We build industrial robots. Plastics moulders who still trim large mouldings by hand are asking for a heavy six-axis robot arm on its own pedestal, fitted with a trimming spindle and dust hose; some will later use the same arm to carry heavier tools.

1. Volume: 1,500 a year.
2. Payload: 166 kg at the tool flange, which follows ISO 9409-1-125-6-M10.
3. Reach: at least 2,300 mm from the swivel axis to the wrist centre. Work stations stand all round, so the swivel needs a full turn.
4. Speed: at least 100 degrees a second on the three main axes and 150 on the three wrist axes.
5. Repeatability at the flange: 0.2 mm.
6. The arm without pedestal weighs at most 1,100 kg. The hall crane must be able to exchange it without every point being taught again.
7. The pedestal takes at most 1,600 x 1,600 mm of concrete floor and holds the arm's mounting face at least 600 mm up, clear of swept offcuts.
8. ISO 10218-1 applies: no axis may drop when power fails, and the main axes stay mechanically limited if control fails.
9. The customer's cabinet supplies three-phase 200 V, about 7 kW, through cables that unplug at the arm's foot.
10. The trimming spindle is our standard one: 80 mm body, 2.2 kW, 24,000 rpm, 12 mm cutter. The dust hose is 100 mm outside, 90 mm bore. A cutter change takes at most five minutes, with the hose left on.
11. It works indoors at 5 to 40 °C, in plastic dust and chips.
12. Works cost: at most 30,000 euros with pedestal and trimming tool, without the cabinet.
13. Our lathes take no shaft longer than 1.1 m, and gear flanks have to be ground outside.

# The design

**What 166 kg asks of the joints**

The payload weighs 166 x 9.81 = 1,630 N. I put the shoulder 310 mm ahead of the swivel axis, make the lower arm 1,170 long, and run the forearm 200 above the elbow axis, 1,155 to the wrist centre. The lower arm may lean 80 degrees forward. The longest reach is then 310 + 1,170 cos 10° + √(1,155² + 200²) = 2,634 mm.

With the load at the flange, 220 beyond the wrist centre, the elbow carries 1,630 N x 1.39 m = 2,260 N m of payload. The shoulder carries 1,630 x 2.54 = 4,140 N m. With the arm's own weight I estimate 8,900 N m at the shoulder.

**A gas spring takes half the shoulder's load**

A drive for 8,900 N m would need more than twice the torque of the other main axes' drives. A counterweight 0.6 m behind the shoulder would need about 680 kg to take 4,000 N m, which breaks the mass limit. A nitrogen spring does it in little room. Its 50 mm rod at 12.2 MPa gives 24 kN, and about 31 kN compressed. At the forward stop its line passes 0.2 m from the shoulder, so it carries 6.2 kN m.

What remains for the motor is an estimated 4,750 N m in the worst posture. The drive is rated at 4,880, which is a thin margin on an estimate, and at 5 °C the gas presses 5 % less than at 20. The moment must be worked out again with a cold spring and weighed parts. The spring swings inside the lower arm, an iron casting that opens into a hood at its root.

**Six drives from two motor sizes**

Three 4.5 kW motors of 28.6 N m drive the main axes, and three 2 kW motors of 9.6 N m the wrist. Each axis has a cycloidal reducer whose angular contact bearings also carry the link. A plain planetary gearbox would need a separate joint bearing. Rated torque stays within motor torque x ratio x 0.85, and within the reducer's own limit.

- J1: ratio 180, 3,900 N m, 125 degrees a second.
- J2: ratio 201, 4,880 N m, 115 degrees a second.
- J3: ratio 185, 3,720 N m, 121 degrees a second.
- J4 and J5: ratios 120 and 125, 951 N m, 180 and 173 degrees a second.
- J6: ratio 71, 490 N m, 260 degrees a second.

The fastest motor is J2's: 115 / 6 x 201 = 3,850 rpm, under its 4,000. The wrist's 951 N m hold the full payload 951 / 1,630 = 0.58 m from the J4 and J5 axes, less the wrist's own moment.

**Wrist motors behind the elbow**

Motors in the wrist would put 10 kg each more than a metre out, and lead their cables through a turning joint. I set all three behind the elbow, where they help to balance the forearm, and run a shaft inside two tubes to the wrist. No motor cable then limits J4 or J6.

The outer motors stand 139 mm from the centre line. One gear pair across that distance would need a pinion of about 102 mm, with teeth at 19 m/s. A 42 mm pinion and an idler bring J4 down to π x 0.042 x 60 = 7.9 m/s, which grease can serve.

The inner shaft is 1,114 long, too long for our lathes. It is sawn from hardened and ground bar, its key seats milled and its grooves ground. Between 5 and 40 °C the aluminium forearm changes about 0.3 mm more than a steel tube, so the middle tube's rear bearing has 0.5 mm of float.

**Cast iron and cast aluminium**

At 1,500 a year, sand casting suits these large hollow bodies. Die-casting tools of this size would weigh on the cost, and weldments would need many hours each. The castings need draft, core openings and 3 mm of stock on machined faces.

Base, turret and lower arm are ductile iron, and so is the wrist, whose narrow neck needs the strength. Elbow housing, motor plate and forearm are A356 aluminium, because their weight hangs on the shoulder. Even if J3's whole 9,300 N m peak acted on the forearm's slimmest section, about 152 outside and 130 inside, bending would be 58 MPa, against a yield of about 165; fatigue is still to be worked out.

Sheet covers, brackets and end plates are laser-cut. Spur gears are turned, hobbed and case-hardened, then sent out for flank grinding. Tool blocks are milled from 6061-T6.

**A full turn with a hard stop**

A fixed buffer at J1 would cost about 10 degrees each way: two 50 mm buffers meeting at a radius of 280. Instead, a pin under the turret swings a loose dog against one of two buffers, and the axis passes 180 degrees by 2 each way. J2 has a buffer on an ear of the lower arm, and J3 squeezes urethane pads. J2 and J3 touch 1.5 degrees past their range.

Every axis motor has a spring brake. At the shoulder it holds 60 x 201 = 12,060 N m, more than the 8,900 without the spring.

**Pedestal**

A 600 mm box of 15 mm plate stands on a floor plate 1,450 square. J2's peak of 12,200 N m and the spring's 6,200 both react on the turret. Over the 1,280 mm between anchor rows and three studs a row, they add 4.8 kN a stud, and toward a corner 18,400 / (3 x 0.905) = 6.8 kN on the outermost. What the resin anchors hold, also in a crash, has to be calculated. The seat is skimmed after welding. A round and a diamond pin locate the arm, so a replacement lands in the same place.

**Cables and dust hose**

Two sockets in the base take the cabinet's cables. The power harness starts at one; the other feeds a small board, where the encoder harness starts. Both harnesses rise through the hollow J1 drive. Between clamps, 700 mm of free length takes 180 degrees of twist, 257 degrees a metre. They loop past shoulder and elbow in conduit. Three lithium cells on the board keep the encoder counts.

The dust hose and the spindle's conduit run outside, in rings, straps and slack loops. The conduit ends in a socket beside the cabinet's two, in a clip under a screw of the connector panel; run on to the inverter in one piece, it would tie the arm down at an exchange. Half a turn of J1 takes the conduit π x 0.4 = 1.3 m round and 0.5 m up, 1.4 m together, so about 2 m hang in a loop between turret and socket.

The spindle's inverter stands by the cabinet and is fed from its 200 V through a transformer to 220 V. On 200 V the spindle would give only 2.2 x 200 / 220 = 2.0 kW at its rated current. It takes √3 x 220 x 8 = 3,050 VA, and a 5 kVA transformer leaves room for the inverter's losses and uneven current. A contactor ahead of the transformer opens with the cabinet's stop button, so that the cutter loses its drive together with the arm. Inverter, transformer and contactor aren't in the model yet. Lip seals, O-rings and gaskets keep dust out of the gear rooms. The base stays open at the top, where the harnesses pass through the hollow drive. Chips can fall in there, toward the battery board, so a seal round the harnesses has still to be designed.

**The trimming head**

An adapter and a hand-locked changer carry a split aluminium clamp for the spindle. One set screw frees the suction nozzle, which slides forward with its duct elbow. The collet is then open to two spanners, and the hose stays on.

**Building and servicing it**

Base, J1 reducer and turret are joined first and lowered onto the pedestal. Shoulder drive, lower arm and spring follow. Elbow with forearm, and the wrist, are built on the bench and added whole, then the harness and tool. Four eye bolts lift the arm. Reamed holes let each axis be zeroed after an exchange.

**Check against the brief**

- Volume: to be tested in a pilot run. Sand casting, laser cutting and bought drives are chosen for it.
- Payload: to be tested. J2's 3 % margin is used up when the load's centre lies 80 mm beyond the flange; for tools that reach further, J2 needs a stronger spring or drive. J3's load with the forearm's own weight is yet to be summed. The bought changer is rated at 100 kg, so heavier tools bolt to the flange.
- Flange: met, six M10 on 125 mm, with an 80 mm recess and a 10 mm pin hole.
- Reach: met, 2,634 mm against 2,300.
- Full turn: met for the arm, ±180 degrees. The floor hose and the conduit's loop over that turn are to be tested.
- Speed: the drives reach 115 at the slowest main axis and 173 at the slowest wrist axis; with the full payload this is to be tested.
- Repeatability: to be tested.
- Arm mass: estimated at 960 kg, to be weighed.
- Exchange without teaching again: to be tested.
- Pedestal: met, 1,450 square against 1,600 and 670 high against 600.
- Safety: brakes and stops are in place; crash tests are to be done, and the cutter's run-down after a stop is to be timed. After a crash at speed the J1 dog and buffer pin are bent and renewed, and the root of J3's stop boss is inspected for cracks; its stress in a crash must be known before release, and the boss thickened if need be.
- Supply: voltage met, from 200 V with plugs at the foot for the six axes and for the spindle, whose inverter gets its 220 V through the transformer. The 7 kW isn't shown: the spindle's 3 kVA leaves about 4 for motors rated at 19.5 together, so the working cycle's draw must be calculated, then tested.
- Spindle and hose: sizes met. The duct elbow's 40 mm bore is a fifth of the hose's section, so suction is to be tested, and the elbow widened if it is weak. With the hose on, J4 and J6 must stay short of their full turns.
- Cutter change: to be timed.
- Temperature and dust: to be tested, once the seal round the harnesses is designed.
- Cost: not costed; quotes are needed before release. Two motor sizes, the gas spring, laser-cut small parts and one lid outline for both ends of the base serve it.
- Shop limits: met. The longest turned shaft is 1,050, and gear flanks are ground outside.

design.py (build123d, millimetres) builds the pieces and their assembly, and ends with product, the parts list, where each made piece names the folder of its shop programs. Its other words: bodies: what moves as one, the first standing still; joins: how the copies of a body hold; joints: a tree, each at 0 in the pose drawn; after: joints that move first; stops: copies that meet at the end of a range; loops: pins that close a linkage; couples: gears, screws, belts and cables; followers: pushed along until they touch; cables: drawn only; order: each copy with the way it comes from, and how far; show: about six seconds of the product at work; stands: false if it is held, hung or bolted down; mounted: what a wall, door or bench holds; pushed: stays until it is moved on; yearly: how many are made in a year; spec: the ratings, loads, sizes and flows of such a product; turn: leaves its place by turning; drives: what moves each axis; tools: tool points with their payload; harnesses: wires and cables with their ends, holds and runs, cut to length; tolerances: datums, sizes and fits that matter, by piece. Part 1 of 7:

FILE: design.py
"""Six-axis industrial robot of the 166 kg class, on its pedestal, with a trimming spindle and dust hose."""

import functools
import math
from bisect import bisect
from collections import namedtuple
from itertools import accumulate

from build123d import *


# ---------------------------------------------------------------- words for places and holes
# A place across an axis is (y, z) for X, (x, z) for Y and (x, y) for Z.
AXES = {"X": ((1, 0, 0), (0, 1, 0), (0, 0, 1)), "Y": ((0, 1, 0), (1, 0, 0), (0, 0, 1)), "Z": ((0, 0, 1), (1, 0, 0), (0, 1, 0))}
CENTRE = [(0, 0)]
PITCH = {3: 0.5, 4: 0.7, 5: 0.8, 6: 1, 8: 1.25, 10: 1.5, 12: 1.75, 16: 2, 20: 2.5, 36: 4}  # ISO 261
CLEAR = {3: 3.4, 4: 4.5, 5: 5.5, 6: 6.6, 8: 9, 10: 11, 12: 13.5, 16: 17.5, 20: 22}  # ISO 273 medium
HEAD = {3: 5.5, 4: 7, 5: 8.5, 6: 10, 8: 13, 10: 16, 12: 18, 16: 24, 20: 30}  # ISO 4762
SOCKET = {3: 2.5, 4: 3, 5: 4, 6: 5, 8: 6, 10: 8, 12: 10, 16: 14, 20: 17}
KEY_SEAT = {4: 2.5, 5: 3, 6: 3.5, 10: 5}  # DIN 6885: depth in the shaft, by width
KEY_HIGH = {4: 4, 5: 5, 6: 6, 10: 8}
KEY_ROOM = 0.3  # above a key, in the hub
KEY_CHAMFER = 0.2
CIRCLIP = {15: (14.3, 1, 2.2), 17: (16.2, 1, 2.3), 20: (19, 1.2, 2.6), 35: (33, 1.5, 3.9), 50: (47, 2, 5.1)}  # DIN 471: groove, thickness, width
BORE_CLIP = {28: (29.2, 1.2, 2), 47: (48.2, 1.5, 2.3), 68: (71, 2.5, 5), 80: (83.5, 2.5, 6)}  # snap rings SB, and DIN 472 from 50: groove, thickness, width
WASHER = {10: (20, 10.5, 0, 2), 20: (37, 21, 0, 3)}  # ISO 7089: outside, bore, from, to
LEAD_IN = 0.5
SEAL_LEAD = (0.9, 2.5)  # 20 degrees, where an O-ring enters a bore or a lip goes over a shaft: across, along
SLIP = 0.02  # off the diameter of a pilot or a keyed seat
PILOT_SLIP = 0.05  # off the diameter of a large pilot: the mean of H7/h7
TIGHT = 0.015  # on the diameter of a press fit
JOURNAL = 0.01  # on the diameter of a bearing's journal: k5 to m5
LIGHT_PRESS = 0.005  # on both rings of a thin bearing whose shaft and seat both turn: k5 and K6
LIP_GRIP, SEAL_GRIP = 0.6, 0.1  # how far a free seal lies inside its shaft and outside its bore
STOCK = 3  # on the machined faces of castings

# Holes go into the face that looks along "side" at "level". steps: (diameter, depth); thread: (size, depth) or (size, depth, pitch);
# fit: the diameters that are H7; over: how far the first step clears the metal above the face; sealed: the diameter that an O-ring enters.
Holes = namedtuple("Holes", "side level at steps thread fit over sealed", defaults=((), None, (), 0, 0))
Facing = namedtuple("Facing", "side level at size over", defaults=(10,))  # size: a diameter, or the two sides of a rectangle
Gear = namedtuple("Gear", "module teeth width bore key hub long recess", defaults=(0, 0, None))  # teeth from z = 0, the hub up to "long"
# steps: (diameter, up to z); keys: (width, length, z); clips: (size, z); ends: the two chamfers, across and along
EDGE = (LEAD_IN, LEAD_IN)
Shaft = namedtuple("Shaft", "steps bore keys clips ends", defaults=(0, (), (), (EDGE, EDGE)))


def way(side):
    return Vector(AXES[side[1]][0]) * (1 if side[0] == "+" else -1)


def spot(side, level, at=(0, 0)):
    along, first, second = map(Vector, AXES[side[1]])
    return along * level + first * at[0] + second * at[1]


def polar(radius, angle, about=(0, 0)):
    return (about[0] + radius * math.cos(math.radians(angle)), about[1] + radius * math.sin(math.radians(angle)))


def plane(side, level=0, at=(0, 0), turn=0):
    return Plane(spot(side, level, at), x_dir=spot(side, 0, polar(1, turn)), z_dir=way(side))


def on(side, level=0, at=(0, 0), turn=0):
    return plane(side, level, at, turn).location


def housed(bearing):
    """The bore that an outer ring is pressed into: M7, and N6 for a needle cup."""
    return bearing[1] - TIGHT


def sliding(bearing):
    """The bore of an outer ring that is pushed in by hand, or floats: H7."""
    return bearing[1] + JOURNAL


def ring(diameter, count, about=(0, 0), half=True):
    """A bolt circle; with half, the holes straddle the first axis."""
    return [polar(diameter / 2, 360 * (k + 0.5 * half) / count, about) for k in range(count)]


def corners(a, b, about=(0, 0)):
    return [(about[0] + i * a / 2, about[1] + j * b / 2) for i, j in ((1, 1), (-1, 1), (-1, -1), (1, -1))]


def oblong(a0, a1, b0, b1, radius=0):
    return [(a, b, radius) if radius else (a, b) for a, b in ((a0, b0), (a1, b0), (a1, b1), (a0, b1))]


def grease_port(side, level, at, wall, over):
    """A spot-faced port through a cast wall."""
    return Holes(side, level, [at], [(18, 1), (9, wall)], (GREASE_PORT[0], wall + 4, GREASE_PORT[2]), over=over)


def zero_hole(side, level, at, deep, d=8):
    """A reamed hole by which an axis is zeroed."""
    return Holes(side, level, [at], [(d, deep)], fit=(d,))


def centres(a, b):
    return a.module * (a.teeth + b.teeth) / 2


def meshed(driver, turn, toward, driven):
    """The angle at which a gear stands in mesh with one that stands at turn; toward: the direction from that one to this."""
    return (toward + 180 + (180 - (turn - toward) * driver.teeth) / driven.teeth) % (360 / driven.teeth)


# ---------------------------------------------------------------- axes and pose
MOUNT_Z = 670  # the robot's mounting face above the floor
J2_AT = (-310, 620)  # the shoulder, ahead of J1 and above the mounting face
LOWER_ARM = 1170
ELBOW_OFFSET = 200
FOREARM = 1155
FLANGE = 220
LEAN, DROOP, ROLL, BEND, TWIST = 15.2, 5.4, 4, 87, 68  # lower arm back from upright, forearm below level, J4, J5, J6
J2_FORWARD, J2_BACK = 80, 60  # from upright
J3_DOWN, J3_UP = 146.5, 150  # from level, with the lower arm fully forward
J1_TRAVEL, J4_TRAVEL, J5_TRAVEL, J6_TRAVEL = 180, 360, 135, 360

BASE = Pos(0, 0, MOUNT_Z)  # base and turret; the robot faces -y
ARM = BASE * Pos(0, *J2_AT) * Rot(-LEAN, 0, 0)  # on J2, z along the lower arm
ELBOW = ARM * Pos(0, 0, LOWER_ARM) * Rot(LEAN + DROOP, 0, 0)  # on J3, -y along the forearm
WRIST = ELBOW * Pos(0, -FOREARM, ELBOW_OFFSET) * Rot(0, -ROLL, 0)  # at the wrist centre, x along J5
TILT = WRIST * Rot(BEND - 90, 0, 0)  # -z along J6
TOOL = TILT * Pos(0, 0, -FLANGE) * Rot(0, 0, TWIST)  # on the flange, -x toward the cutter

# ---------------------------------------------------------------- bought drives
# Servo motors: z = 0 on the flange, the shaft along +z.
Motor = namedtuple("Motor", "square corner body cap cap_d pilot circle screw flange shaft reach key end_screw rotor stack socket")
MAIN_MOTOR = Motor(180, 232, 180, 45, 110, 114.3, 200, 12, 18, 32, 58, 10, 10, 110, 72, 40)
WRIST_MOTOR = Motor(130, 166, 160, 40, 90, 110, 145, 8, 12, 22, 55, 6, 8, 70, 66, 26)
MOTOR_PILOT, MOTOR_SHOULDER, MOTOR_SOCKET = 4, 7, 16  # how far pilot, shaft collar and sockets stand out
POWER_SOCKET, SIGNAL_SOCKET = 22, 20  # ahead of and behind the end of the motor's body

# Two-stage cycloidal reducers: z = 0 on the carrier's face, the rest below it. levels: case front, flange front, flange back, case back.
Reducer = namedtuple("Reducer", "ratio flange front back carrier levels case_holes case_screw carrier_holes carrier_screw bore ball sunk")
J1_RV = Reducer(45, 440, 440, 370, 300, (11, 12, 80, 90), ring(416, 16), 12, ring(240, 12), 16, 120, 20, 51)
J2_RV = Reducer(201, 325, 284, 284, 236, (18, 98, 126, 140), ring(304, 16), 12, [polar(92, a) for a in range(130, 370, 18)], 16, 50, 16, 0)
J3_RV = Reducer(185, 295, 252, 255, 208, (11, 38, 66, 113), ring(274, 16), 12, ring(160, 12), 16, 50, 14, 0)
J4_RV = Reducer(71, 221, 184, 190, 148, (13, 33, 55, 80), ring(205, 16), 8, ring(110, 14), 12, 62, 10, 0)
J5_RV = Reducer(126, 189, 158, 160, 142, (7, 18, 38, 66), ring(174, 16), 8, [polar(63, 180 + 17 * k) for k in range(-7, 8)], 8, 46, 6, 9)
J6_RV = Reducer(81, 170, 136, 132, 114, (6, 20, 38, 60), ring(152, 12), 8, ring(98, 12), 8, 20, 6, 0)
O_RING_CORD, O_RING_GROOVE = 2.5, (3.4, 2)  # groove: width, depth

# Bearings and lip seals: bore, outside, width
B6824, B6010, B6007, B6807, B6907, B6904 = (120, 150, 16), (50, 80, 16), (35, 62, 14), (35, 47, 7), (35, 55, 10), (20, 37, 9)
B6204, B6002, B6902, B6001, SL5008 = (20, 47, 14), (15, 32, 9), (15, 28, 7), (12, 28, 8), (40, 68, 38)
HK2016, HK2012, HK1212 = (20, 26, 16), (20, 26, 12), (12, 18, 12)
TUBE_SEAL, INPUT_SEAL, J4_SEAL = (100, 120, 12), (50, 72, 8), (55, 72, 8)  # DIN 3760
SEAL_RING, RING_LEAD = (50, 55, 20), (1.2, 4)  # the J4 seal's track: the tube passes clear of the lip, and the ring leads it on
INPUT_LEAD = (1.8, 5)  # DIN 3760 for a shaft of 50: across, along
J6_REAR_SEAL, J6_FRONT_SEAL, J5_SEAL = (35, 55, 8), (35, 47, 7), (20, 28, 4)
GREASE_PORT, ACCESS_PORT = (10, 10, 1), (20, 13, 1.5)  # M10 x 1 and M20 x 1.5, for DIN 906 plugs
# Grease nipple: DIN 71412 A, M10 x 1
GREASE_NIPPLE_D = 10  # thread, major diameter
GREASE_NIPPLE_DEEP = 5.5  # length of the thread
GREASE_NIPPLE_AF = 11  # hexagon, across flats
GREASE_NIPPLE_BODY = 3  # height of the hexagon
GREASE_NIPPLE_ANGLE = 0  # the head's lean from the thread's axis
GREASE_NIPPLE_Z = 3  # height at which the head's axis leaves the thread's
GREASE_NIPPLE_OUT = 0  # along the head's axis to its foot
GREASE_NIPPLE_HEAD = 6.5  # diameter of the head's bead, which the coupler grips
# Hard stops of J1 and J2: steel pins in urethane sleeves. After a crash at speed the pin and the J1 dog are bent, and are renewed.
Buffer = namedtuple("Buffer", "d long stud stud_long pitch socket")
BUFFER = Buffer(50, 36, 27, 32, 2, 17)
BUFFER_THREAD = (BUFFER.stud, BUFFER.stud_long + 2, BUFFER.pitch)

# ---------------------------------------------------------------- pedestal
FLOOR_PLATE = (1450, 1450, 20)
ANCHORS = [(640 * i, 640 * j) for i in (-1, 0, 1) for j in (-1, 0, 1) if i or j]
ANCHOR_HOLE, ANCHOR_LONG = 24, 85
COLUMN, COLUMN_WALL = 600, 15
TOP_PLATE = (850, 920, 20)
SEAT_PLATE, SEAT_SKIM = (780, 820, 24), 1  # it is skimmed flat after welding
PLATE_CORNER = 10
PLATE_VENT = 300
COLUMN_HIGH = MOUNT_Z - SEAT_PLATE[2] - TOP_PLATE[2] - FLOOR_PLATE[2]

# ---------------------------------------------------------------- base
FOOT = (660, 430, 35)
BASE_TOP, BASE_DECK = 190, 155
BASE_DRUM = (242, 226)  # radius at the foot and at the top
BASE_WALL = 20
TUNNEL = (268, 930, 172)  # the boxes ahead of and behind the drum
TUNNEL_WALL = 16
BASE_BLEND = 20  # between the boxes and the drum
BASE_SIDE_THREADS = [Holes("+X", 231, [(-16, 169), (-16, 139)], thread=(6, 12)), Holes("+X", 135, [(290, 137)], thread=(6, 12))]  # for a pointer and a cable clip
FOOT_HOLES = Holes("+Z", FOOT[2], corners(590, 360) + corners(590, 130), [(42, 2), (CLEAR[20], FOOT[2])], over=2)
SEAT_THREADS = Holes("+Z", SEAT_PLATE[2], FOOT_HOLES.at, thread=(20, SEAT_PLATE[2]))
# A round and a diamond pin locate the foot, so that another robot takes the place of this one
FOOT_PINS = Holes("-Z", 0, [(-295, 0), (295, 0)], [(16, FOOT[2])], fit=(16,))
SEAT_PINS = Holes("+Z", SEAT_PLATE[2], FOOT_PINS.at, [(16, SEAT_PLATE[2])], fit=(16,))
FOOT_PIN = (16, 12, SEAT_PLATE[2])  # diameter, head, shank
# The robot is slung from four eye bolts, with the lower arm back and the forearm folded down over the base
EYE_THREADS = Holes("+Z", FOOT[2], [(s * x, y) for x, y in ((295, 122), (215, -185)) for s in (1, -1)], [(40, 2)], (16, FOOT[2]), over=2)
J1_FACE = BASE_TOP - 8
BASE_BORE = Holes("+Z", BASE_TOP, CENTRE, [(J1_RV.carrier, BASE_TOP - J1_FACE), (102, BASE_TOP - BASE_DECK + STOCK)], fit=(J1_RV.carrier, 102))
J1_CARRIER_HOLES = Holes("-Z", BASE_DECK - STOCK, J1_RV.carrier_holes, [(28, STOCK), (CLEAR[16], 42)])
TUBE_SEAT = Holes("-Z", BASE_DECK - STOCK, CENTRE, [(148, STOCK)])
TUBE_THREADS = Holes("-Z", BASE_DECK, ring(124, 4), thread=(6, 14))
CABLE_TUBE = dict(bore=90, flange=140, thick=8, pilot=26, long=212)
TUBE_BUSH = dict(outside=102, bore=80, collar=9, long=20)  # the harnesses glide on one at each end
# Grease goes in at the turret's roof, and comes out under the reducer
J1_SUMP = Holes("+Z", J1_FACE, [(-57.5, 0)], [(8, 16)])
J1_DRAIN = Holes("-X", -BASE_DRUM[1] - 3, [(0, 167)], [(18.5, 170)], (ACCESS_PORT[0], 16, ACCESS_PORT[2]))
LID = (TUNNEL[0] - 4, TUNNEL[2] - 2, 4)
LID_OUTLINE = oblong(-LID[0] / 2, LID[0] / 2, 1, 1 + LID[1], 5)
LID_HOLES = [(-123, 35), (123, 35), (-120, 130), (120, 130), (-60, 163), (60, 163)]
LID_THREADS = [Holes(side, level, LID_HOLES, thread=(6, 12)) for side, level in (("-Y", -TUNNEL[1] / 2), ("+Y", TUNNEL[1] / 2))]
LID_SLOT = (-100, 22, 10, 30)  # x, z, wide, high
# The seat plate closes the base from below; where the boxes overhang it they have a cast floor, and a gasket seals each lid
SILL_FROM, SILL_THICK = SEAT_PLATE[1] / 2 - 20, 14
GASKET = dict(thick=2, fitted=1.6, window=(-85, 85, SILL_THICK + 1, 148, 5))
LID_Y = TUNNEL[1] / 2 + GASKET["fitted"]
BOARD = (160, 110, 1.6)
BOARD_Z, STANDOFF = 88, 15
BOARD_HOLES = corners(BOARD[0] - 10, BOARD[1] - 10)
CELLS = [(-10, y) for y in (26, 0, -26)]  # the plus pins of three AA holders
HOLDER_PEGS, PEG_HOLE = [(x - a, y + b) for x, y in CELLS for a, b in ((2.75, -6), (49.25, 6))], 2.65
INLETS = {"power": (45, 78), "signal": (-50, 78)}  # x, z on the connector panel
INLET = dict(flange=(44, 140), body=(35, 108), holes=(32, 130))  # heavy-duty bulkhead housing, size 24 B

# J1 stop: a pin under the turret swings a dog against one of two buffers, so that J1 passes 180 degrees by 2 each way.
# In a crash the dog bends over the buffer at about 90 kN, and with the brake stops the loaded arm within 7 degrees.
STOP_PAD, STOP_AT = TUNNEL[2] + 5, (0, 385)
STOP_BLOCK = (220, 148, 45)
STOP_TOP = STOP_PAD + STOP_BLOCK[2]
STOP_THREADS = Holes("+Z", STOP_PAD, corners(170, 108, STOP_AT), thread=(16, 23))
STOP_HOLES = Holes("+Z", STOP_TOP, STOP_THREADS.at, [(26, 17), (CLEAR[16], STOP_BLOCK[2])])
STRIKER_R, DOG_R = 280, 425
DOG = dict(long=180, hub=36, nose=16, thick=25, hole=40.5, swing=22, rest=70)  # rest: from the pivot to where it meets a buffer
DOG_SLEEVE, DOG_WASHER = (40, 21, 0, 26.5), (60, 21, 0, 4)
DOG_FLANK = DOG["swing"] - math.degrees(math.asin((DOG["hub"] - DOG["nose"]) / DOG["long"]))
DOG_REST = polar(DOG["rest"], DOG_FLANK - 90, polar(DOG["hub"] + BUFFER.d / 2, DOG_FLANK, (0, DOG_R)))
DOG_PIVOT = Holes("+Z", STOP_TOP, [(0, DOG_R)], thread=(20, STOP_BLOCK[2]))
DOG_BUFFERS = Holes("+Z", STOP_TOP, [(s * DOG_REST[0], DOG_REST[1]) for s in (1, -1)], thread=BUFFER_THREAD)

# ---------------------------------------------------------------- turret
TURRET_UNDER = J1_FACE + J1_RV.levels[2]
TURRET_PLATE, TURRET_DECK, TURRET_TOP = 305, 338, 355
TURRET_R, TURRET_REAR = 224, 260
CENTRE_GEAR = Gear(2.5, 96, 24, 130, 0, recess=(208, 12))
J1_PINION = Gear(2.5, 24, 26, MAIN_MOTOR.shaft, MAIN_MOTOR.key, 48, 54)
CENTRE_GEAR_Z = TURRET_TOP - MOTOR_SHOULDER - J1_PINION.long
CENTRE_GEAR_HOLES = Holes("-Z", CENTRE_GEAR.recess[1], ring(164, 6), [(CLEAR[8], CENTRE_GEAR.width - CENTRE_GEAR.recess[1])])
J1_WASHER, WRIST_WASHER = (44, CLEAR[10], 0, 4), (32, CLEAR[8], 0, 4)  # they hold the pinions on: outside, bore, from, to
J1_MOTOR_ANGLE = 135
J1_MOTOR_AT = polar(centres(CENTRE_GEAR, J1_PINION), J1_MOTOR_ANGLE)
J1_ROOM = 60  # depth of the gear room
TURRET_BORE = Holes("-Z", TURRET_UNDER, CENTRE, [(J1_RV.back, 12), (256, J1_ROOM), (sliding(B6824), J1_ROOM + B6824[2]), (142, 78), (TUBE_SEAL[1], 90), (106, 96)], fit=(J1_RV.back, sliding(B6824), TUBE_SEAL[1]), sealed=J1_RV.back)
PINION_ROOM = Holes("-Z", TURRET_UNDER, [J1_MOTOR_AT], [(68, 96)])
J1_CASE_THREADS = Holes("-Z", TURRET_UNDER, J1_RV.case_holes, thread=(12, 26))
J1_MOTOR_SEAT = Holes("+Z", TURRET_TOP, [J1_MOTOR_AT], [(MAIN_MOTOR.pilot, 5)], fit=(MAIN_MOTOR.pilot,))
J1_MOTOR_THREADS = Holes("+Z", TURRET_TOP, ring(MAIN_MOTOR.circle, 4, J1_MOTOR_AT, half=False), thread=(12, 20))
J1_PORTS = Holes("+Z", TURRET_DECK, [polar(112, 215), polar(112, 55)], [(9, 20)], GREASE_PORT)
J1_STRIKER = Holes("-Z", TURRET_UNDER, [(0, -STRIKER_R)], thread=BUFFER_THREAD)
TURRET_FIXTURE = Holes("+Z", TURRET_PLATE, [(180, 238), (-180, 215), polar(204, 202.5)], [(CLEAR[6], TURRET_PLATE - TURRET_UNDER)])  # they hold the casting on the machine
DRUM_R, DRUM_X = 188, (-50, 40)
# J2 stop: a buffer on an ear behind the lower arm swings between the upright's sloping back and a horn on top of the drum
J2_STOP_R, J2_EAR_ANGLE, J2_OVERRUN = 220, 10, 1.5  # it touches this far past the range
STOP_CLEAR = math.degrees(math.asin(BUFFER.d / 2 / J2_STOP_R)) + J2_OVERRUN
BACK_ANGLE, HORN_ANGLE = J2_EAR_ANGLE - J2_BACK - STOP_CLEAR, J2_EAR_ANGLE + J2_FORWARD + STOP_CLEAR  # both faces are radial
UPRIGHT_X, UPRIGHT_EDGES, UPRIGHT_WALL = (-182, DRUM_X[1] - 2), (24, 14), 24  # edges: the radius on each side
KEEL, LIP = (-205, TURRET_UNDER + 4), (-398, 316)  # y, z; upright and fork share the underside between them
UPRIGHT = [(-500, 478, 28), (*LIP, 30), (*KEEL, 200), (*polar(417, BACK_ANGLE, J2_AT), 26), (*polar(166, BACK_ANGLE, J2_AT), 26)]
# Two webs blend the drum into the upright. side: y, z; end: x; sinks: the y and z by which a web slopes away under the bell.
FRONT_WEB = dict(side=[(-482, 560), (-468, 498, 120), (-476, 450), (-420, 460)], end=20, sinks=(34, -24))
REAR_WEB = dict(side=[(-146, 535), (-196, 460, 80), (-178, 404), (-230, 460)], end=4, sinks=(-26, -16))  # it ends short of the J2 buffer
WEB_SLOPE_X = (DRUM_X[0] - 2, -115)
SADDLE = dict(r=DRUM_R + 4, cove=10, rises=(-80, -110), blend=30)  # the upright's hollow for the bell; cove: at the drum's face; rises: the x between which the cove runs out
UPRIGHT_POCKET = [(-142, 308, 8), (-210, 418, 10), (-270, 403, 60), (-350, 403, 60), (-458, 456, 8), (-382, 338, 30), (-265, 308, 30)]  # y, z
UPRIGHT_MOUTH = oblong(-130, -24, 346, 398, 16)  # x, z: the opening in its back
UPRIGHT_WINDOW = dict(at=(13, -428, 377), wide=40, high=62, corner=8, deep=70, slant=34, skew=30)  # the pocket's core rests in it
FORK_POCKET = [(-356, 336, 10), (-376, 424, 10), (-345, 428, 10), (-215, 318, 8), (-250, 304, 8)]
FORK_RIB = [((-298, 345), 9), ((-200, 298), 5)]  # on the fork's outer side: place, radius
J2_FACE = DRUM_X[0] + J2_RV.levels[1]
J2_SEAT = Holes("-X", DRUM_X[0], [J2_AT], [(J2_RV.front, 28)], fit=(J2_RV.front,))
J2_CASE_THREADS = Holes("-X", DRUM_X[0], [(y + J2_AT[0], z + J2_AT[1]) for y, z in J2_RV.case_holes], thread=(12, 24))
J2_LUG_ANGLE = 216
J2_LUG_THREAD = Holes("+X", DRUM_X[1], [polar(218, J2_LUG_ANGLE, J2_AT)], thread=(16, 24))  # for a stop that narrows the range
SIDE_PADS = [(0, 286), (236, 286)]
SIDE_THREADS = Holes("+X", 232, [*SIDE_PADS, (-323, 341)], thread=(16, 16))  # for transport brackets

# Shoulder motor housing: its own z runs along -x from the reducer's flange.
BELL_X = J2_FACE - J2_RV.levels[2]
BELL_SKIRT, BELL_MOTOR, BELL_RIM, BELL_WELL = 27, 49, 87, 126
BELL_BORE = Holes("-Z", -BELL_SKIRT, CENTRE, [(330, BELL_SKIRT), (J2_RV.back, BELL_SKIRT + 15)], fit=(J2_RV.back,), sealed=J2_RV.back)
BELL_SEAT = Holes("+Z", BELL_MOTOR, CENTRE, [(MAIN_MOTOR.pilot, 5), (INPUT_SEAL[1], 17), (60, 36)], fit=(MAIN_MOTOR.pilot, INPUT_SEAL[1]))
BELL_HOLES = Holes("+Z", 40, J2_RV.case_holes, [(20, 18), (CLEAR[12], 40)], over=BELL_RIM - 40)
BELL_THREADS = Holes("+Z", BELL_MOTOR, ring(MAIN_MOTOR.circle, 4), thread=(12, 20))
J2_PORTS = Holes("+Z", BELL_MOTOR, [(0, 106), (0, -106)], [(9, 32)], GREASE_PORT)

# ---------------------------------------------------------------- balancer
BALANCER_X, EYE_WIDE, EYE_GAP, FORK_GAP = 165, 56, 3, 7
LOWER_PIVOT = (J2_AT[0] - 45, J2_AT[1] - 215)  # on the turret
UPPER_PIVOT = (30, 500)  # on the lower arm
LUG_R, LUG_FACE = 46, 235
ROD_D, ROD_EYE = 50, 70
BARREL_D, BARREL_BORE, BARREL_LONG, BARREL_EYE = 95, 80, 450, 46
# Each pin's head is pressed into the outer lug; the cap draws it against the bearing's inner ring, a spacer and a pad on the inner lug
PIN_PAD = BALANCER_X - EYE_WIDE / 2 - 2
PIN_HEAD = (50, LUG_FACE - BALANCER_X - SL5008[2] / 2)
PIN = Shaft([(PIN_HEAD[0] + 2 * TIGHT, PIN_HEAD[1]), (SL5008[0] - JOURNAL, 115)])
PIN_HOLE = [(PIN_HEAD[0], LUG_FACE - PIN_PAD), (SL5008[0], 116)]
PIN_SPACER = (48, 40.2, 0, BALANCER_X - SL5008[2] / 2 - PIN_PAD)
PIN_CAP, PIN_CIRCLE, NIPPLE_HOLE = (74, 4), 62, 18
LOWER_PIN_BORE = Holes("+X", LUG_FACE, [LOWER_PIVOT], PIN_HOLE, fit=(PIN_HEAD[0], SL5008[0]))
LOWER_CAP_THREADS = Holes("+X", LUG_FACE, ring(PIN_CIRCLE, 6, LOWER_PIVOT), thread=(5, 14))
ROD_PIN = (BASE * Pos(BALANCER_X, *LOWER_PIVOT)).position
BARREL_PIN = (ARM * Pos(BALANCER_X, *UPPER_PIVOT)).position
BALANCER_WAY = (BARREL_PIN - ROD_PIN).normalized()
PISTON_AT, PISTON_STOP = 315, 190  # from the rod's eye and from the barrel's: it bottoms 6 degrees after the forward stop

# ---------------------------------------------------------------- lower arm
ARM_PLANE = Plane((0, 0, 0), x_dir=(0, 0, 1), z_dir=(0, 1, 0))
# The hood's back clears the balancer until the J2 buffer is squeezed flat
# along the arm, inner and outer side, front and back, fullness, parting
ARM_ROWS = [(-30, 54, 245, -150, 172, 3.6, 0), (60, 50, 245, -172, 189, 3.6, 0), (170, 48, 245, -213, 188, 3.6, 0), (300, 66, 244, -162, 164, 3.4, 0), (420, 88, 242, -126, 138, 3.4, 0),
            (560, 106, 240, -104, 116, 3.4, 0), (720, 127, 238, -94, 102, 3.4, 0), (880, 131, 236, -96, 98, 3.4, 0), (1020, 131, 235, -112, 112, 3.4, 0), (1130, 133, 234, -128, 128, 3.4, 0)]
ARM_WALL, ARM_BLEND = 12, 12
# The hollow has drafted sides, and corners that are cut off and rounded; where it is wider than least, the side walls gain this part of the rest
ARM_CORE = dict(across=26, along=48, side_r=80, end_r=20, draft=0.035, least=82, gain=0.105)
ROOT_R, ROOT_X = 168, (J2_FACE - 5, 92)
MOUTH, MOUTH_ROUND = [(-260, 190), (260, -28)], 8  # the hood's edge: y, z
MOUTH_BLEND = 40  # where that edge runs into the root
# Inside the hood a haunch carries the front and the back wall onto the root; it runs out at the last of these rows
ARM_HAUNCH = dict(along=22, across=58, rows=4)
EAR_X, EAR_R = (ROOT_X[0] + STOCK, ROOT_X[1] - 6), 30
J2_STOP = Holes("-X", EAR_X[0], [polar(J2_STOP_R, J2_EAR_ANGLE)], thread=(BUFFER.stud, EAR_X[1] - EAR_X[0], BUFFER.pitch))
J3_FACE = 133
HEAD_R, HEAD_X, HEAD_WELL, HEAD_FLOOR = 163, (J3_FACE - 6, 240), 116, 165
J3_AT = (0, LOWER_ARM)
ROOT_SEAT = Holes("-X", ROOT_X[0], CENTRE, [(J2_RV.carrier, J2_FACE - ROOT_X[0])], fit=(J2_RV.carrier,))
HEAD_SEAT = Holes("-X", HEAD_X[0], [J3_AT], [(J3_RV.carrier, J3_FACE - HEAD_X[0])], fit=(J3_RV.carrier,))
ROOT_GROOVE = (30, 15.5)  # wide, deep: the heads of the J2 screws lie in it, under the cover
J2_CARRIER_HOLES = Holes("+X", ROOT_X[1], J2_RV.carrier_holes, [(26, 18), (CLEAR[16], ROOT_X[1] - J2_FACE)], over=-ROOT_GROOVE[1])
J3_CARRIER_HOLES = Holes("+X", HEAD_FLOOR + STOCK, [(y, z + LOWER_ARM) for y, z in J3_RV.carrier_holes], [(28, STOCK), (CLEAR[16], HEAD_FLOOR + STOCK - J3_FACE)])
J2_ACCESS = Holes("+X", ROOT_X[1], CENTRE, [(18.5, ROOT_X[1] - J2_FACE)], ACCESS_PORT)  # to the input gear's screw
J3_ACCESS = Holes("+X", J3_CARRIER_HOLES.level, [J3_AT], [(18.5, J3_CARRIER_HOLES.level - J3_FACE)], ACCESS_PORT)
HEAD_COVER, COVER_THICK, COVER_HOLE = 272, 2, 7  # the hole is ISO 273 coarse
ROOT_COVER = [(-168, 146, 22), (-132, 50, 60), (-136, -5, 40), (-110, -52, 30), (-106, -90, 16), (-48, -126, 70), (48, -126, 70), (110, -82, 70), (134, -10, 70), (126, 146, 22)]  # y, z
COVER_PLUG_AT, COVER_PLUG = J2_RV.carrier_holes[0], (20, 26)  # hole, head
ROOT_COVER_THREADS = Holes("+X", ROOT_X[1], [(-140, 120), *[polar(116, a) for a in (221, 285, 345)]], thread=(6, 12))
HEAD_COVER_THREADS = Holes("+X", HEAD_X[1], ring(254, 6, J3_AT), thread=(6, 12))
ARM_PAD = 246
CAP_RECESS = Holes("+X", ARM_PAD, [UPPER_PIVOT], [(PIN_CAP[0] + 2, ARM_PAD - LUG_FACE)])
UPPER_PIN_BORE = Holes("+X", LUG_FACE, [UPPER_PIVOT], PIN_HOLE, fit=(PIN_HEAD[0], SL5008[0]))
KNOCK_OUT = Holes("+X", ARM_PAD, [UPPER_PIVOT], [(CLEAR[6], 152)])  # behind the pin
ARM_CLIP_THREAD = Holes("+Y", 198, [(186, 150)], thread=(6, 12))  # for the conduit, close to J2
UPPER_CAP_THREADS = Holes("+X", UPPER_PIN_BORE.level, ring(PIN_CIRCLE, 6, UPPER_PIVOT), thread=(5, 14))

# ---------------------------------------------------------------- elbow and forearm
J4_AT = (0, ELBOW_OFFSET)
ELBOW_FRONT, ELBOW_BACK, GEAR_FLOOR = -130, 152, 94
ELBOW_X, J3_MOTOR_X = (-5, HEAD_X[0] - 4), -17
ROOT_FLANGE_R, BARREL_R, WAIST_R, LOBE_R, ELBOW_WALL = 122, 116, 100, 52, 20
ELBOW_NOSE = dict(front=-326, x=(54, 120), z=(-165, 72), corner=24, edges=(6, 20))  # edges: the radius on each side
NOSE_POCKET = [(-95, -142, 8), (-150, -92, 30), (-170, -30, 20), (-300, -30, 20), (-300, -141, 10)]  # y, z; the nose is solid behind the stop's boss
# A small pinion and an idler span the motors' spacing, so that the teeth meet at under 8 m/s, in the reducers' semi-fluid grease.
WRIST_PINION = Gear(2, 21, 31, WRIST_MOTOR.shaft, WRIST_MOTOR.key, 35, 49)
J4_WHEEL = Gear(2, 36, 18, 50, 6, 60, 31)
J6_WHEEL = Gear(2, 30, 18, 35, 4, 45, 24)
IDLER_WASHER, IDLER_PLAY = (24, 12.2, 0, 1.5), 0.1  # at each end of an idler
MOTOR_IDLER_LONG = ELBOW_BACK - GEAR_FLOOR - 2 * (IDLER_WASHER[3] + IDLER_PLAY)
J4_IDLER, J6_IDLER = [Gear(2, teeth, wide, housed(HK1212), 0, 30, MOTOR_IDLER_LONG) for teeth, wide in ((41, 51), (44, 23))]
MOTOR_IDLERS = {"J4": polar(centres(J4_WHEEL, J4_IDLER), 90, J4_AT), "J6": polar(centres(J6_WHEEL, J6_IDLER), 180, J4_AT)}
MOTOR_IDLER_PIN = (12, 90, 21)  # diameter, length, and how far it is pressed into the floor
MOTOR_SPREAD = centres(WRIST_PINION, J4_IDLER) + centres(J4_IDLER, J4_WHEEL)
WRIST_MOTORS = {"J4": (174, polar(MOTOR_SPREAD, 90, J4_AT)), "J5": (258, J4_AT), "J6": (174, polar(MOTOR_SPREAD, 180, J4_AT))}  # face, place
J3_FLANGE_X = J3_FACE - J3_RV.levels[2]
J3_SEAT = Holes("+X", ELBOW_X[1], CENTRE, [(300, ELBOW_X[1] - J3_FLANGE_X), (J3_RV.back, ELBOW_X[1] - 17)], fit=(J3_RV.back,), sealed=J3_RV.back)
J3_CASE_THREADS = Holes("+X", J3_FLANGE_X, J3_RV.case_holes, thread=(12, 30))
J3_MOTOR_SEAT = Holes("-X", J3_MOTOR_X, CENTRE, BELL_SEAT.steps, fit=BELL_SEAT.fit)
J3_MOTOR_THREADS = Holes("-X", J3_MOTOR_X, ring(MAIN_MOTOR.circle, 4), thread=(12, 21))
J3_PORTS = Holes("-X", ELBOW_X[0] - STOCK, [(-108, 0), (0, -108)], [(9, 25)], GREASE_PORT)
NOSE_THREADS = Holes("-Y", ELBOW_NOSE["front"], [(x, z) for x in (68, 90) for z in (10, -23, -56)], thread=(6, 12))  # for the user's valves
# J3 stop: a boss on the nose swings between two lugs of the lower arm, and squeezes a urethane pad each way.
# The loaded forearm at full speed (0.9 kJ) halves the pad at about 120 kN, and stands within 3 degrees.
J3_OVERRUN = 1.5  # the pads touch this far past the range
J3_PAD = dict(long=60, wide=45, high=25, screws=32, seat=4, x=151.5)  # seat: under the screws' heads
NOSE_BOSS = dict(x=(90, 182), front=-322, heel=-236, top=66, corner=10, edge=8, root=8)
J3_LUG = dict(x=(128, 178), front=102, rear=140, along=(216, 284), ramp=(330, 410))  # along, ramp: from J3 down the arm
FOLD_PAD_AT, RAISE_PAD_AT = 250, 296  # from J3, along the lower arm and along the forearm
FOLDED = Rot(J2_FORWARD - J3_DOWN - J3_OVERRUN, 0, 0)  # the lower arm as the elbow sees it at one stop
RAISED = Pos(0, *J3_AT) * Rot(-J2_FORWARD - J3_UP - J3_OVERRUN, 0, 0)  # the elbow as the lower arm sees it at the other
FOLD_PAD_THREADS = Holes("+Y", -J3_LUG["front"] - J3_PAD["high"], [(J3_PAD["x"], s * J3_PAD["screws"] / 2 - FOLD_PAD_AT) for s in (1, -1)], thread=(6, 10))
RAISE_PAD_THREADS = Holes("-Z", NOSE_BOSS["top"] + J3_PAD["high"], [(J3_PAD["x"], s * J3_PAD["screws"] / 2 - RAISE_PAD_AT) for s in (1, -1)], thread=(6, 10))
FOREARM_SEAT = Holes("-Y", ELBOW_FRONT, [J4_AT], [(170, 8)], fit=(170,))
FOREARM_THREADS = Holes("-Y", ELBOW_FRONT, ring(214, 20, J4_AT), thread=(10, 23))
J4_BEARING_Y, J4_BEARING_SEAT = GEAR_FLOOR - 7, B6010[1] - 0.04  # P7, to stay tight in warm aluminium; a circlip holds the ring as well
WHEEL_ROOM = Holes("+Y", ELBOW_BACK, [J4_AT], [(188, ELBOW_BACK - GEAR_FLOOR), (J4_BEARING_SEAT, ELBOW_BACK - J4_BEARING_Y + B6010[2]), (J4_SEAL[1], 90)], fit=(J4_BEARING_SEAT, J4_SEAL[1]))
PINION_ROOMS = Holes("+Y", ELBOW_BACK, [WRIST_MOTORS[j][1] for j in ("J4", "J6")], [(58, ELBOW_BACK - GEAR_FLOOR)])
IDLER_ROOMS = Holes("+Y", ELBOW_BACK, [*MOTOR_IDLERS.values()], [(100, ELBOW_BACK - GEAR_FLOOR)])
IDLER_SEATS = Holes("+Y", GEAR_FLOOR, IDLER_ROOMS.at, [(11.98, MOTOR_IDLER_PIN[2])], fit=(11.98,))  # P7 for the h6 pins
IDLER_RESTS = Holes("-Y", ELBOW_BACK, IDLER_ROOMS.at, [(MOTOR_IDLER_PIN[0], 12)], fit=MOTOR_IDLER_PIN[:1])
PLATE_SCREWS = [polar(105, a, J4_AT) for a in (40, -23, -70, -110, -130)] + [polar(105, 135, J4_AT)]
LOBE_SCREWS = [polar(MOTOR_SPREAD + 41, a, J4_AT) for a in (90, 180)]  # sunk under the motors
PLATE_DOWELS = [polar(105, a, J4_AT) for a in (23, -90)]
PLATE_THREADS = Holes("+Y", ELBOW_BACK, PLATE_SCREWS + LOBE_SCREWS, thread=(8, 23))
PLATE_PINS = Holes("+Y", ELBOW_BACK, PLATE_DOWELS, [(8, 12)], fit=(8,))
MOTOR_PLATE, MOTOR_PAD, PINION_WAY = 16, 132, 52
PLATE_HOLES = Holes("+Y", ELBOW_BACK + MOTOR_PLATE, PLATE_SCREWS, [(15, 2), (CLEAR[8], MOTOR_PLATE)], over=2)
LOBE_HOLES = Holes("+Y", WRIST_MOTORS["J4"][0] - 5, LOBE_SCREWS, [(15, 8), (CLEAR[8], WRIST_MOTORS["J4"][0] - 5 - ELBOW_BACK)])
PLATE_PIN_HOLES = Holes("-Y", ELBOW_BACK, PLATE_DOWELS, [(8, MOTOR_PLATE + 2)], fit=(8,))
J6_FLOAT = 0.5  # behind the J6 tube's rear bearing: the aluminium forearm shrinks more than the tube
PLATE_BEARING = Holes("-Y", ELBOW_BACK, [J4_AT], [(sliding(B6007), B6007[2] + J6_FLOAT), (J6_REAR_SEAL[1], 26)], fit=(sliding(B6007), J6_REAR_SEAL[1]))
PLATE_SEATS = [Holes("+Y", y, [at], [(WRIST_MOTOR.pilot, 5)], fit=(WRIST_MOTOR.pilot,)) for y, at in WRIST_MOTORS.values()]
PLATE_MOTOR_THREADS = [Holes("+Y", y, ring(WRIST_MOTOR.circle, 4, at), thread=(8, 15)) for y, at in WRIST_MOTORS.values()]
GEAR_PORTS = Holes("+Y", ELBOW_BACK + MOTOR_PLATE, [polar(86, 27, J4_AT), polar(85, -90, J4_AT)], [(9, MOTOR_PLATE)], GREASE_PORT)
# A sheet hood on the gear case carries the spindle's conduit, and keeps the dust hose off the motors.
HOOD = dict(x=118, y=(-92, 146), z=(172, 352), roof=(-30, 70), thick=2, bend=6, corner=24)  # roof: how far it reaches in x and back in y
HOOD_THREADS = Holes("+X", HOOD["x"], [(-52, 222), (30, 222), (112, 200)], thread=(6, 12))

# Forearm: its own z runs forward from the elbow housing's face.
J4_FACE = 385  # the J4 carrier's face, behind the wrist centre
FOREARM_LONG = FOREARM - J4_FACE + ELBOW_FRONT
FOREARM_FLANGE, FOREARM_WALL, FOREARM_LIP = 22, 11, 6
FOREARM_SKIN = [(95, FOREARM_FLANGE + STOCK), (86, 50), (82, 150), (77, 400), (76, 540), (80, 600), (87, FOREARM_LONG + FOREARM_LIP + STOCK)]  # radius, z
FOREARM_HOLES = Holes("-Z", 0, ring(214, 20), [(12, FOREARM_FLANGE)])  # ISO 273 coarse
WASHER_FACE = 192  # the flange is turned down to this diameter for the washers
J4_SEAT = Holes("+Z", FOREARM_LONG + FOREARM_LIP, CENTRE, [(J4_RV.carrier, FOREARM_LIP), (INPUT_SEAL[1], FOREARM_LIP + 9), (62, 48)], fit=(J4_RV.carrier, INPUT_SEAL[1]))
J4_CARRIER_THREADS = Holes("+Z", FOREARM_LONG, J4_RV.carrier_holes, thread=(12, 26))  # at their least preload they hold 3,450 N m by friction
J4_SUNK = 23  # the counterbores in the carrier

# ---------------------------------------------------------------- wrist
# The flanks of all spur gears are ground after hardening at a gear shop, to ISO 1328 grade 6; the routes hob them to size
J6_TUBE_GEAR, J6_LAY_GEAR = Gear(2, 36, 16, 35, 4, 46, 20), Gear(2, 22, 17, 15 - LIGHT_PRESS, 5, 23, 22)
J5_SHAFT_GEAR, J5_LAY_GEAR = Gear(2, 29, 16, 20, 6, 34, 20), Gear(2, 29, 16, 35, 4, 44, 23)
DROP_GEAR = Gear(2, 20, 14, 17, 5)
IDLER = Gear(2, 20, 14, housed(HK1212), 0, 26, 16.8)
Bevel = namedtuple("Bevel", "module teeth face bore key hub back")  # mitre gears; back: mounting distance
J5_BEVEL, J6_BEVEL = Bevel(2.5, 24, 10, 35, 4, 44, 53), Bevel(2, 20, 8, 17, 5, 28, 32)
SHIM = 1  # behind each mitre gear; it is picked in steps of 0.05 to set the backlash
J5_SHIM, J6_SHIM = (45, 35.1, J5_BEVEL.back, J5_BEVEL.back + SHIM), (24, 17.1, J6_BEVEL.back, J6_BEVEL.back + SHIM)  # DIN 988
LAY_AT = (centres(J5_SHAFT_GEAR, J5_LAY_GEAR), 0)
IDLER_AT, DROP_AT = (-centres(DROP_GEAR, IDLER), 0), (-2 * centres(DROP_GEAR, IDLER), 0)
# The three drive shafts: z runs forward from their rear ends, which lie this far behind J3.
J4_TUBE_END, J6_TUBE_END, J5_SHAFT_END = 124, 173, 201
J4_TUBE = Shaft([(50 + JOURNAL, 73), (52, 870), (50, 934)], 40, [(6, 16, 18), (6, 16, 922)], [(50, 4)], (EDGE, SEAL_LEAD))
J6_TUBE = Shaft([(35 + JOURNAL, 45), (38, 1006), (35 + JOURNAL, 1050)], 22, [(4, 16, 33), (4, 16, 1036)], [(35, 1024.5), (35, 1046)], (SEAL_LEAD, EDGE))
# The tracks of the lips are induction-hardened to 55 HRC and plunge-ground to Ra 0.4. The front seals go on over a thin sleeve that covers key seats and grooves.
J4_HARD, J6_HARD = (880, 904), (0, 1024)  # from, to; the J6 tube passes through the coil from one track to the other and is straightened
J5_SHAFT = Shaft([(20, 1114)], 0, [(6, 16, 12), (6, 16, 1092)], [(20, 25), (20, 1080.8), (20, 1102)])  # bar sold hardened and ground, drawn at its nominal size
STEADY_DEEP = 90  # a sealed needle bearing this deep in each end of the J6 tube lifts the J5 shaft's whirl speed to 6,000 rpm
J6_FRONT_SEAT = 17  # in the J4 reducer's input: seal, snap ring and bearing
COUPLING = dict(outside=38, long=75, step=26)
# The two lay shafts and the drop shaft: z runs from the end that lies this far from the mitre gears' apex. The cross shaft: from its end in the tilting housing.
LAY_TUBE_END, LAY_SHAFT_END, DROP_END, CROSS_END = 34, 16, 16, -112
LAY_TUBE = Shaft([(35 + JOURNAL, 30), (40, 207), (35 + JOURNAL, 245)], 22, [(4, 16, 10), (4, 16, 227)], [(35, 240)])
LAY_SHAFT = Shaft([(17, 17), (20, 253), (15 + LIGHT_PRESS, 286)], 0, [(5, 14, 8.5), (5, 14, 273)], [(15, 282)])
CROSS_SHAFT = Shaft([(15 + JOURNAL, 9), (16.8, 46), (17, 65), (22, 137), (17, 156), (16.8, 194), (15 + JOURNAL, 203)], 0, [(5, 14, 56), (5, 14, 146)])
DROP_SHAFT = Shaft([(17, 17), (20 + JOURNAL, 31), (25, 93), (44, 107), (14.5, 108), (12 + JOURNAL, 116)], 0, [(5, 14, 8.5)])
# The cartridge is seated at its collar and at its nose; a plate with two screws holds it against the collar's shoulder.
CARTRIDGE = dict(front=J5_BEVEL.back + SHIM, back=251, collar=70, seat=36, nose=65, waist=63, bore=50)
RETAINER = dict(thick=5, screws=86, ear=16)
WRIST_BACK = J4_FACE - J4_RV.levels[2]
J5_FACE, WRIST_COVER_X = 16, 103
WRIST_PLANE = Plane((0, 0, 0), x_dir=(0, 1, 0), z_dir=(0, 0, -1))
# The neck grows square where it runs into the cheek
WRIST_ROWS = [(8, 14, 100, -46, 46, 4, 0), (45, 14, 100, -47, 47, 4.5, 0), (70, 14, 101, -48, 48, 3.4, 0), (105, 14, 103, -44, 44, 2.1, 0), (140, 13, 103, -43, 43, 2, 0), (185, -12, 103, -56, 56, 2, 0),
              (240, -66, 104, -88, 88, 2, 0), (285, -99, 105, -102, 102, 2, 0), (308, -104, 105, -104, 104, 2, 0)]
WRIST_HOLLOW = [(150, 58, 29), (185, 48, 43), (205, 38, 53), (213, 38, 51)]  # y, x, radius: it keeps the cone's wall even
NOSE_R, CHEEK_R, CHEEK_X, WRIST_FLANGE, NECK_BLEND = 52, 78, (J5_FACE - 4, 34), 28, 9
WRIST_SEAT = Holes("+Y", WRIST_BACK, CENTRE, [(J4_RV.back, 27), (84, WRIST_BACK - CARTRIDGE["back"]), (sliding(B6904), 89), (30, 92)], fit=(J4_RV.back, sliding(B6904)), sealed=J4_RV.back)
CARTRIDGE_SEAT = Holes("+Y", WRIST_BACK - 27, [LAY_AT], [(72, 52), (CARTRIDGE["collar"], 52 + CARTRIDGE["seat"])], fit=(CARTRIDGE["collar"],))
NECK_CORE, NECK_END = 61, 44
NOSE_SEAT = Holes("+Y", CARTRIDGE["back"] - CARTRIDGE["seat"], [LAY_AT], [(CARTRIDGE["nose"], CARTRIDGE["back"] - CARTRIDGE["seat"] - NECK_END)])  # H7; the lead-in is on the cartridge
RETAINER_THREADS = Holes("+Y", CARTRIDGE["back"], ring(RETAINER["screws"], 2, LAY_AT), thread=(6, 13))
RETAINER_ROOMS = Holes("+Y", CARTRIDGE_SEAT.level, RETAINER_THREADS.at, [(24, CARTRIDGE_SEAT.level - CARTRIDGE["back"])])
WRIST_PORTS = [grease_port("+X", 104, (272, 0), 10, 3), grease_port("-X", -100, (272, 0), 32, 2)]
J4_CASE_THREADS = Holes("+Y", WRIST_BACK, J4_RV.case_holes, thread=(8, 20))
CHEEK_SEAT = Holes("-X", CHEEK_X[0], CENTRE, [(J5_RV.carrier, J5_FACE - CHEEK_X[0]), (48, 14)], fit=(J5_RV.carrier,))
BEVEL_ROOM = Holes("+X", WRIST_COVER_X, CENTRE, [(76, 81)], fit=(76,))
J5_CARRIER_HOLES = Holes("+X", CHEEK_X[1], J5_RV.carrier_holes, [(15, 2), (CLEAR[8], CHEEK_X[1] - J5_FACE)], over=10)

# At their least preload the screws hold 2,800 N m by friction. Under the neck, where none has room, one diamond pin clocks the joint
J5_PIN = (12, 15, 15)  # diameter, head, shank; the seat centres the carrier, and this diamond pin clocks it
J5_PIN_ANGLE = 30
J5_PIN_HOLES = Holes("-X", J5_FACE, [polar(60, J5_PIN_ANGLE)], [(J5_PIN[0], J5_PIN[1] + 1)], fit=J5_PIN[:1])
WRIST_COVER_THREADS = Holes("+X", WRIST_COVER_X, ring(90, 6), thread=(5, 12))
# The cross shaft is located in the wrist cover; a wave washer in the tilt cover takes up the stack across the J5 reducer.
GearCover = namedtuple("GearCover", "outside spigot holes boss seat")  # boss: how far the bearing's mouth stands in from the flange
WAVE_WASHER = (31.5, 26.5, 0.35, 1.6)  # outside, bore, thickness, fitted height
COVER_PLATE, COVER_SPIGOT, COVER_BOSS = 10, 5, 40
WRIST_COVER = GearCover(124, 76, WRIST_COVER_THREADS.at, WRIST_COVER_X - CROSS_END - CROSS_SHAFT.steps[-2][1], B6002[2])
COVER_PORT = Holes("+Z", COVER_PLATE, [(0, 28)], [(9, COVER_PLATE + COVER_SPIGOT)], GREASE_PORT)

TILT_R, TILT_BACK, TILT_COVER_X, TILT_FOOT = 110, -66, -108, -124
TILT_WAIST = [(-122, -50, 62, 22), (-96, -70, 76, 24), (-60, -72, 92, 24), (-24, -60, 103, 24)]  # z, back, half width, corner
J5_FLANGE_X = J5_FACE - J5_RV.levels[2]
J5_SEAT = Holes("+X", 0, CENTRE, [(192, -J5_FLANGE_X), (J5_RV.back, 52)], fit=(J5_RV.back,), sealed=J5_RV.back)
J5_CASE_THREADS = Holes("+X", J5_FLANGE_X, J5_RV.case_holes, thread=(8, 16))
CROSS_ROOM = Holes("-X", TILT_COVER_X, CENTRE, [(54, 60)], fit=(54,))
TILT_COVER_THREADS = Holes("-X", TILT_COVER_X, ring(68, 4), thread=(5, 12))
TILT_COVER = GearCover(82, 54, TILT_COVER_THREADS.at, COVER_SPIGOT, B6002[2] + WAVE_WASHER[3])
DROP_ROOMS = Holes("-Z", TILT_FOOT, [(0, 0), IDLER_AT, DROP_AT], [(50, 20)])
DROP_BORE = Holes("-Z", TILT_FOOT + 20, [DROP_AT], [(49, 57), (sliding(B6204), 71.3), (44, 90)], fit=(sliding(B6204),))  # the shaft goes in with its mitre gear on
TILT_PORTS = [grease_port("-X", -79, (0, 64), 28, 10), grease_port("-X", -114, (0, -75), 12, 2)]
J6_HOUSING_SCREWS = [polar(47, s * a) for a in (24, 59, 94, 129) for s in (1, -1)]
J6_DOWEL_AT = (47, 0)
J6_HOUSING_THREADS = Holes("-Z", TILT_FOOT, J6_HOUSING_SCREWS, thread=(8, 13))
IDLER_PIN_HOLE = Holes("-Z", TILT_FOOT + 20, [IDLER_AT], [(11.98, 10)], fit=(11.98,))  # P7 for the h6 pin
TILT_DOWEL_HOLE = Holes("-Z", TILT_FOOT, [J6_DOWEL_AT], [(8, 12)], fit=(8,))
J6_FACE = 16 - FLANGE
J6_FLANGE_Z = J6_FACE + J6_RV.levels[2]
J6_FLOOR, J6_NECK, J6_LOBE = 18, 72, 33
J6_SEAT = Holes("-Z", J6_FLANGE_Z, CENTRE, [(J6_RV.back, TILT_FOOT - J6_FLOOR - J6_FLANGE_Z), (48, TILT_FOOT - J6_FLANGE_Z)], fit=(J6_RV.back,), sealed=J6_RV.back)
J6_CASE_THREADS = Holes("-Z", J6_FLANGE_Z, J6_RV.case_holes, thread=(8, 14))
J6_HOUSING_HOLES = Holes("-Z", TILT_FOOT - J6_FLOOR, J6_HOUSING_SCREWS, [(15, 9), (CLEAR[8], J6_FLOOR)])
J6_PIN_HOLES = [Holes("+Z", TILT_FOOT, [IDLER_AT], [(12, 11)], fit=(12,)), Holes("+Z", TILT_FOOT, [J6_DOWEL_AT], [(8, J6_FLOOR)], fit=(8,))]
DROP_SEAT = Holes("+Z", TILT_FOOT, [DROP_AT], [(sliding(B6001), B6001[2]), (22, 10)], fit=(sliding(B6001),))
J6_DRAIN = grease_port("-Y", -71, (33, -140), 18, 14)
# Tool flange: ISO 9409-1-125-6-M10
TOOL_FLANGE = dict(outside=160, thick=20, recess=(80, 8))
FLANGE_THREADS = Holes("-Z", 0, ring(125, 6), [(8.5, TOOL_FLANGE["thick"])], (10, 15))  # the threads end short of the carrier's seat
FLANGE_PIN = Holes("-Z", 0, [(62.5, 0)], [(10, 10)], fit=(10,))
FLANGE_HOLES = Holes("-Z", 0, J6_RV.carrier_holes, [(14, 9), (CLEAR[8], TOOL_FLANGE["thick"])])

# ---------------------------------------------------------------- zeroing
# One pin passes both holes with J1 straight ahead, the lower arm upright, and the forearm J3_ZERO below square to it.
# On the straight wrist, the two radial holes of each axis come in line under a bridge gauge.
J1_ZERO_AT, J2_ZERO_AT, J3_ZERO_R, J3_ZERO = (0, 245), (158, -20), 190, 50
TURRET_ZEROS = [zero_hole("+Z", TURRET_PLATE, J1_ZERO_AT, TURRET_PLATE - TURRET_UNDER), zero_hole("+X", DRUM_X[1], polar(*J2_ZERO_AT, J2_AT), 12)]
BASE_ZERO = zero_hole("+Z", TUNNEL[2], J1_ZERO_AT, 10)
ARM_ZEROS = [zero_hole("-X", ROOT_X[0], polar(*J2_ZERO_AT), 38), zero_hole("-X", J3_FACE - 3, (0, LOWER_ARM - J3_ZERO_R), 15)]
ELBOW_ZERO = zero_hole("+X", ELBOW_NOSE["x"][1], polar(J3_ZERO_R, 270 - J3_ZERO), 16)
FOREARM_ZERO = zero_hole("+Y", 88, (0, FOREARM_LONG - 18), 12, 6)
WRIST_ZEROS = [zero_hole("+Z", J4_RV.flange / 2 + 1, (0, WRIST_BACK - 14), 9, 6), zero_hole("-Z", -CHEEK_R, (22, 0), 7, 6)]
TILT_ZERO = zero_hole("+Y", TILT_R, (-32, 0), 10, 6)
J6_HOUSING_ZERO = zero_hole("-X", -J6_RV.flange / 2 - 1, (0, J6_FLANGE_Z + 9), 10, 6)
FLANGE_ZERO = zero_hole("-X", -TOOL_FLANGE["outside"] / 2, (0, 10), 9, 6)
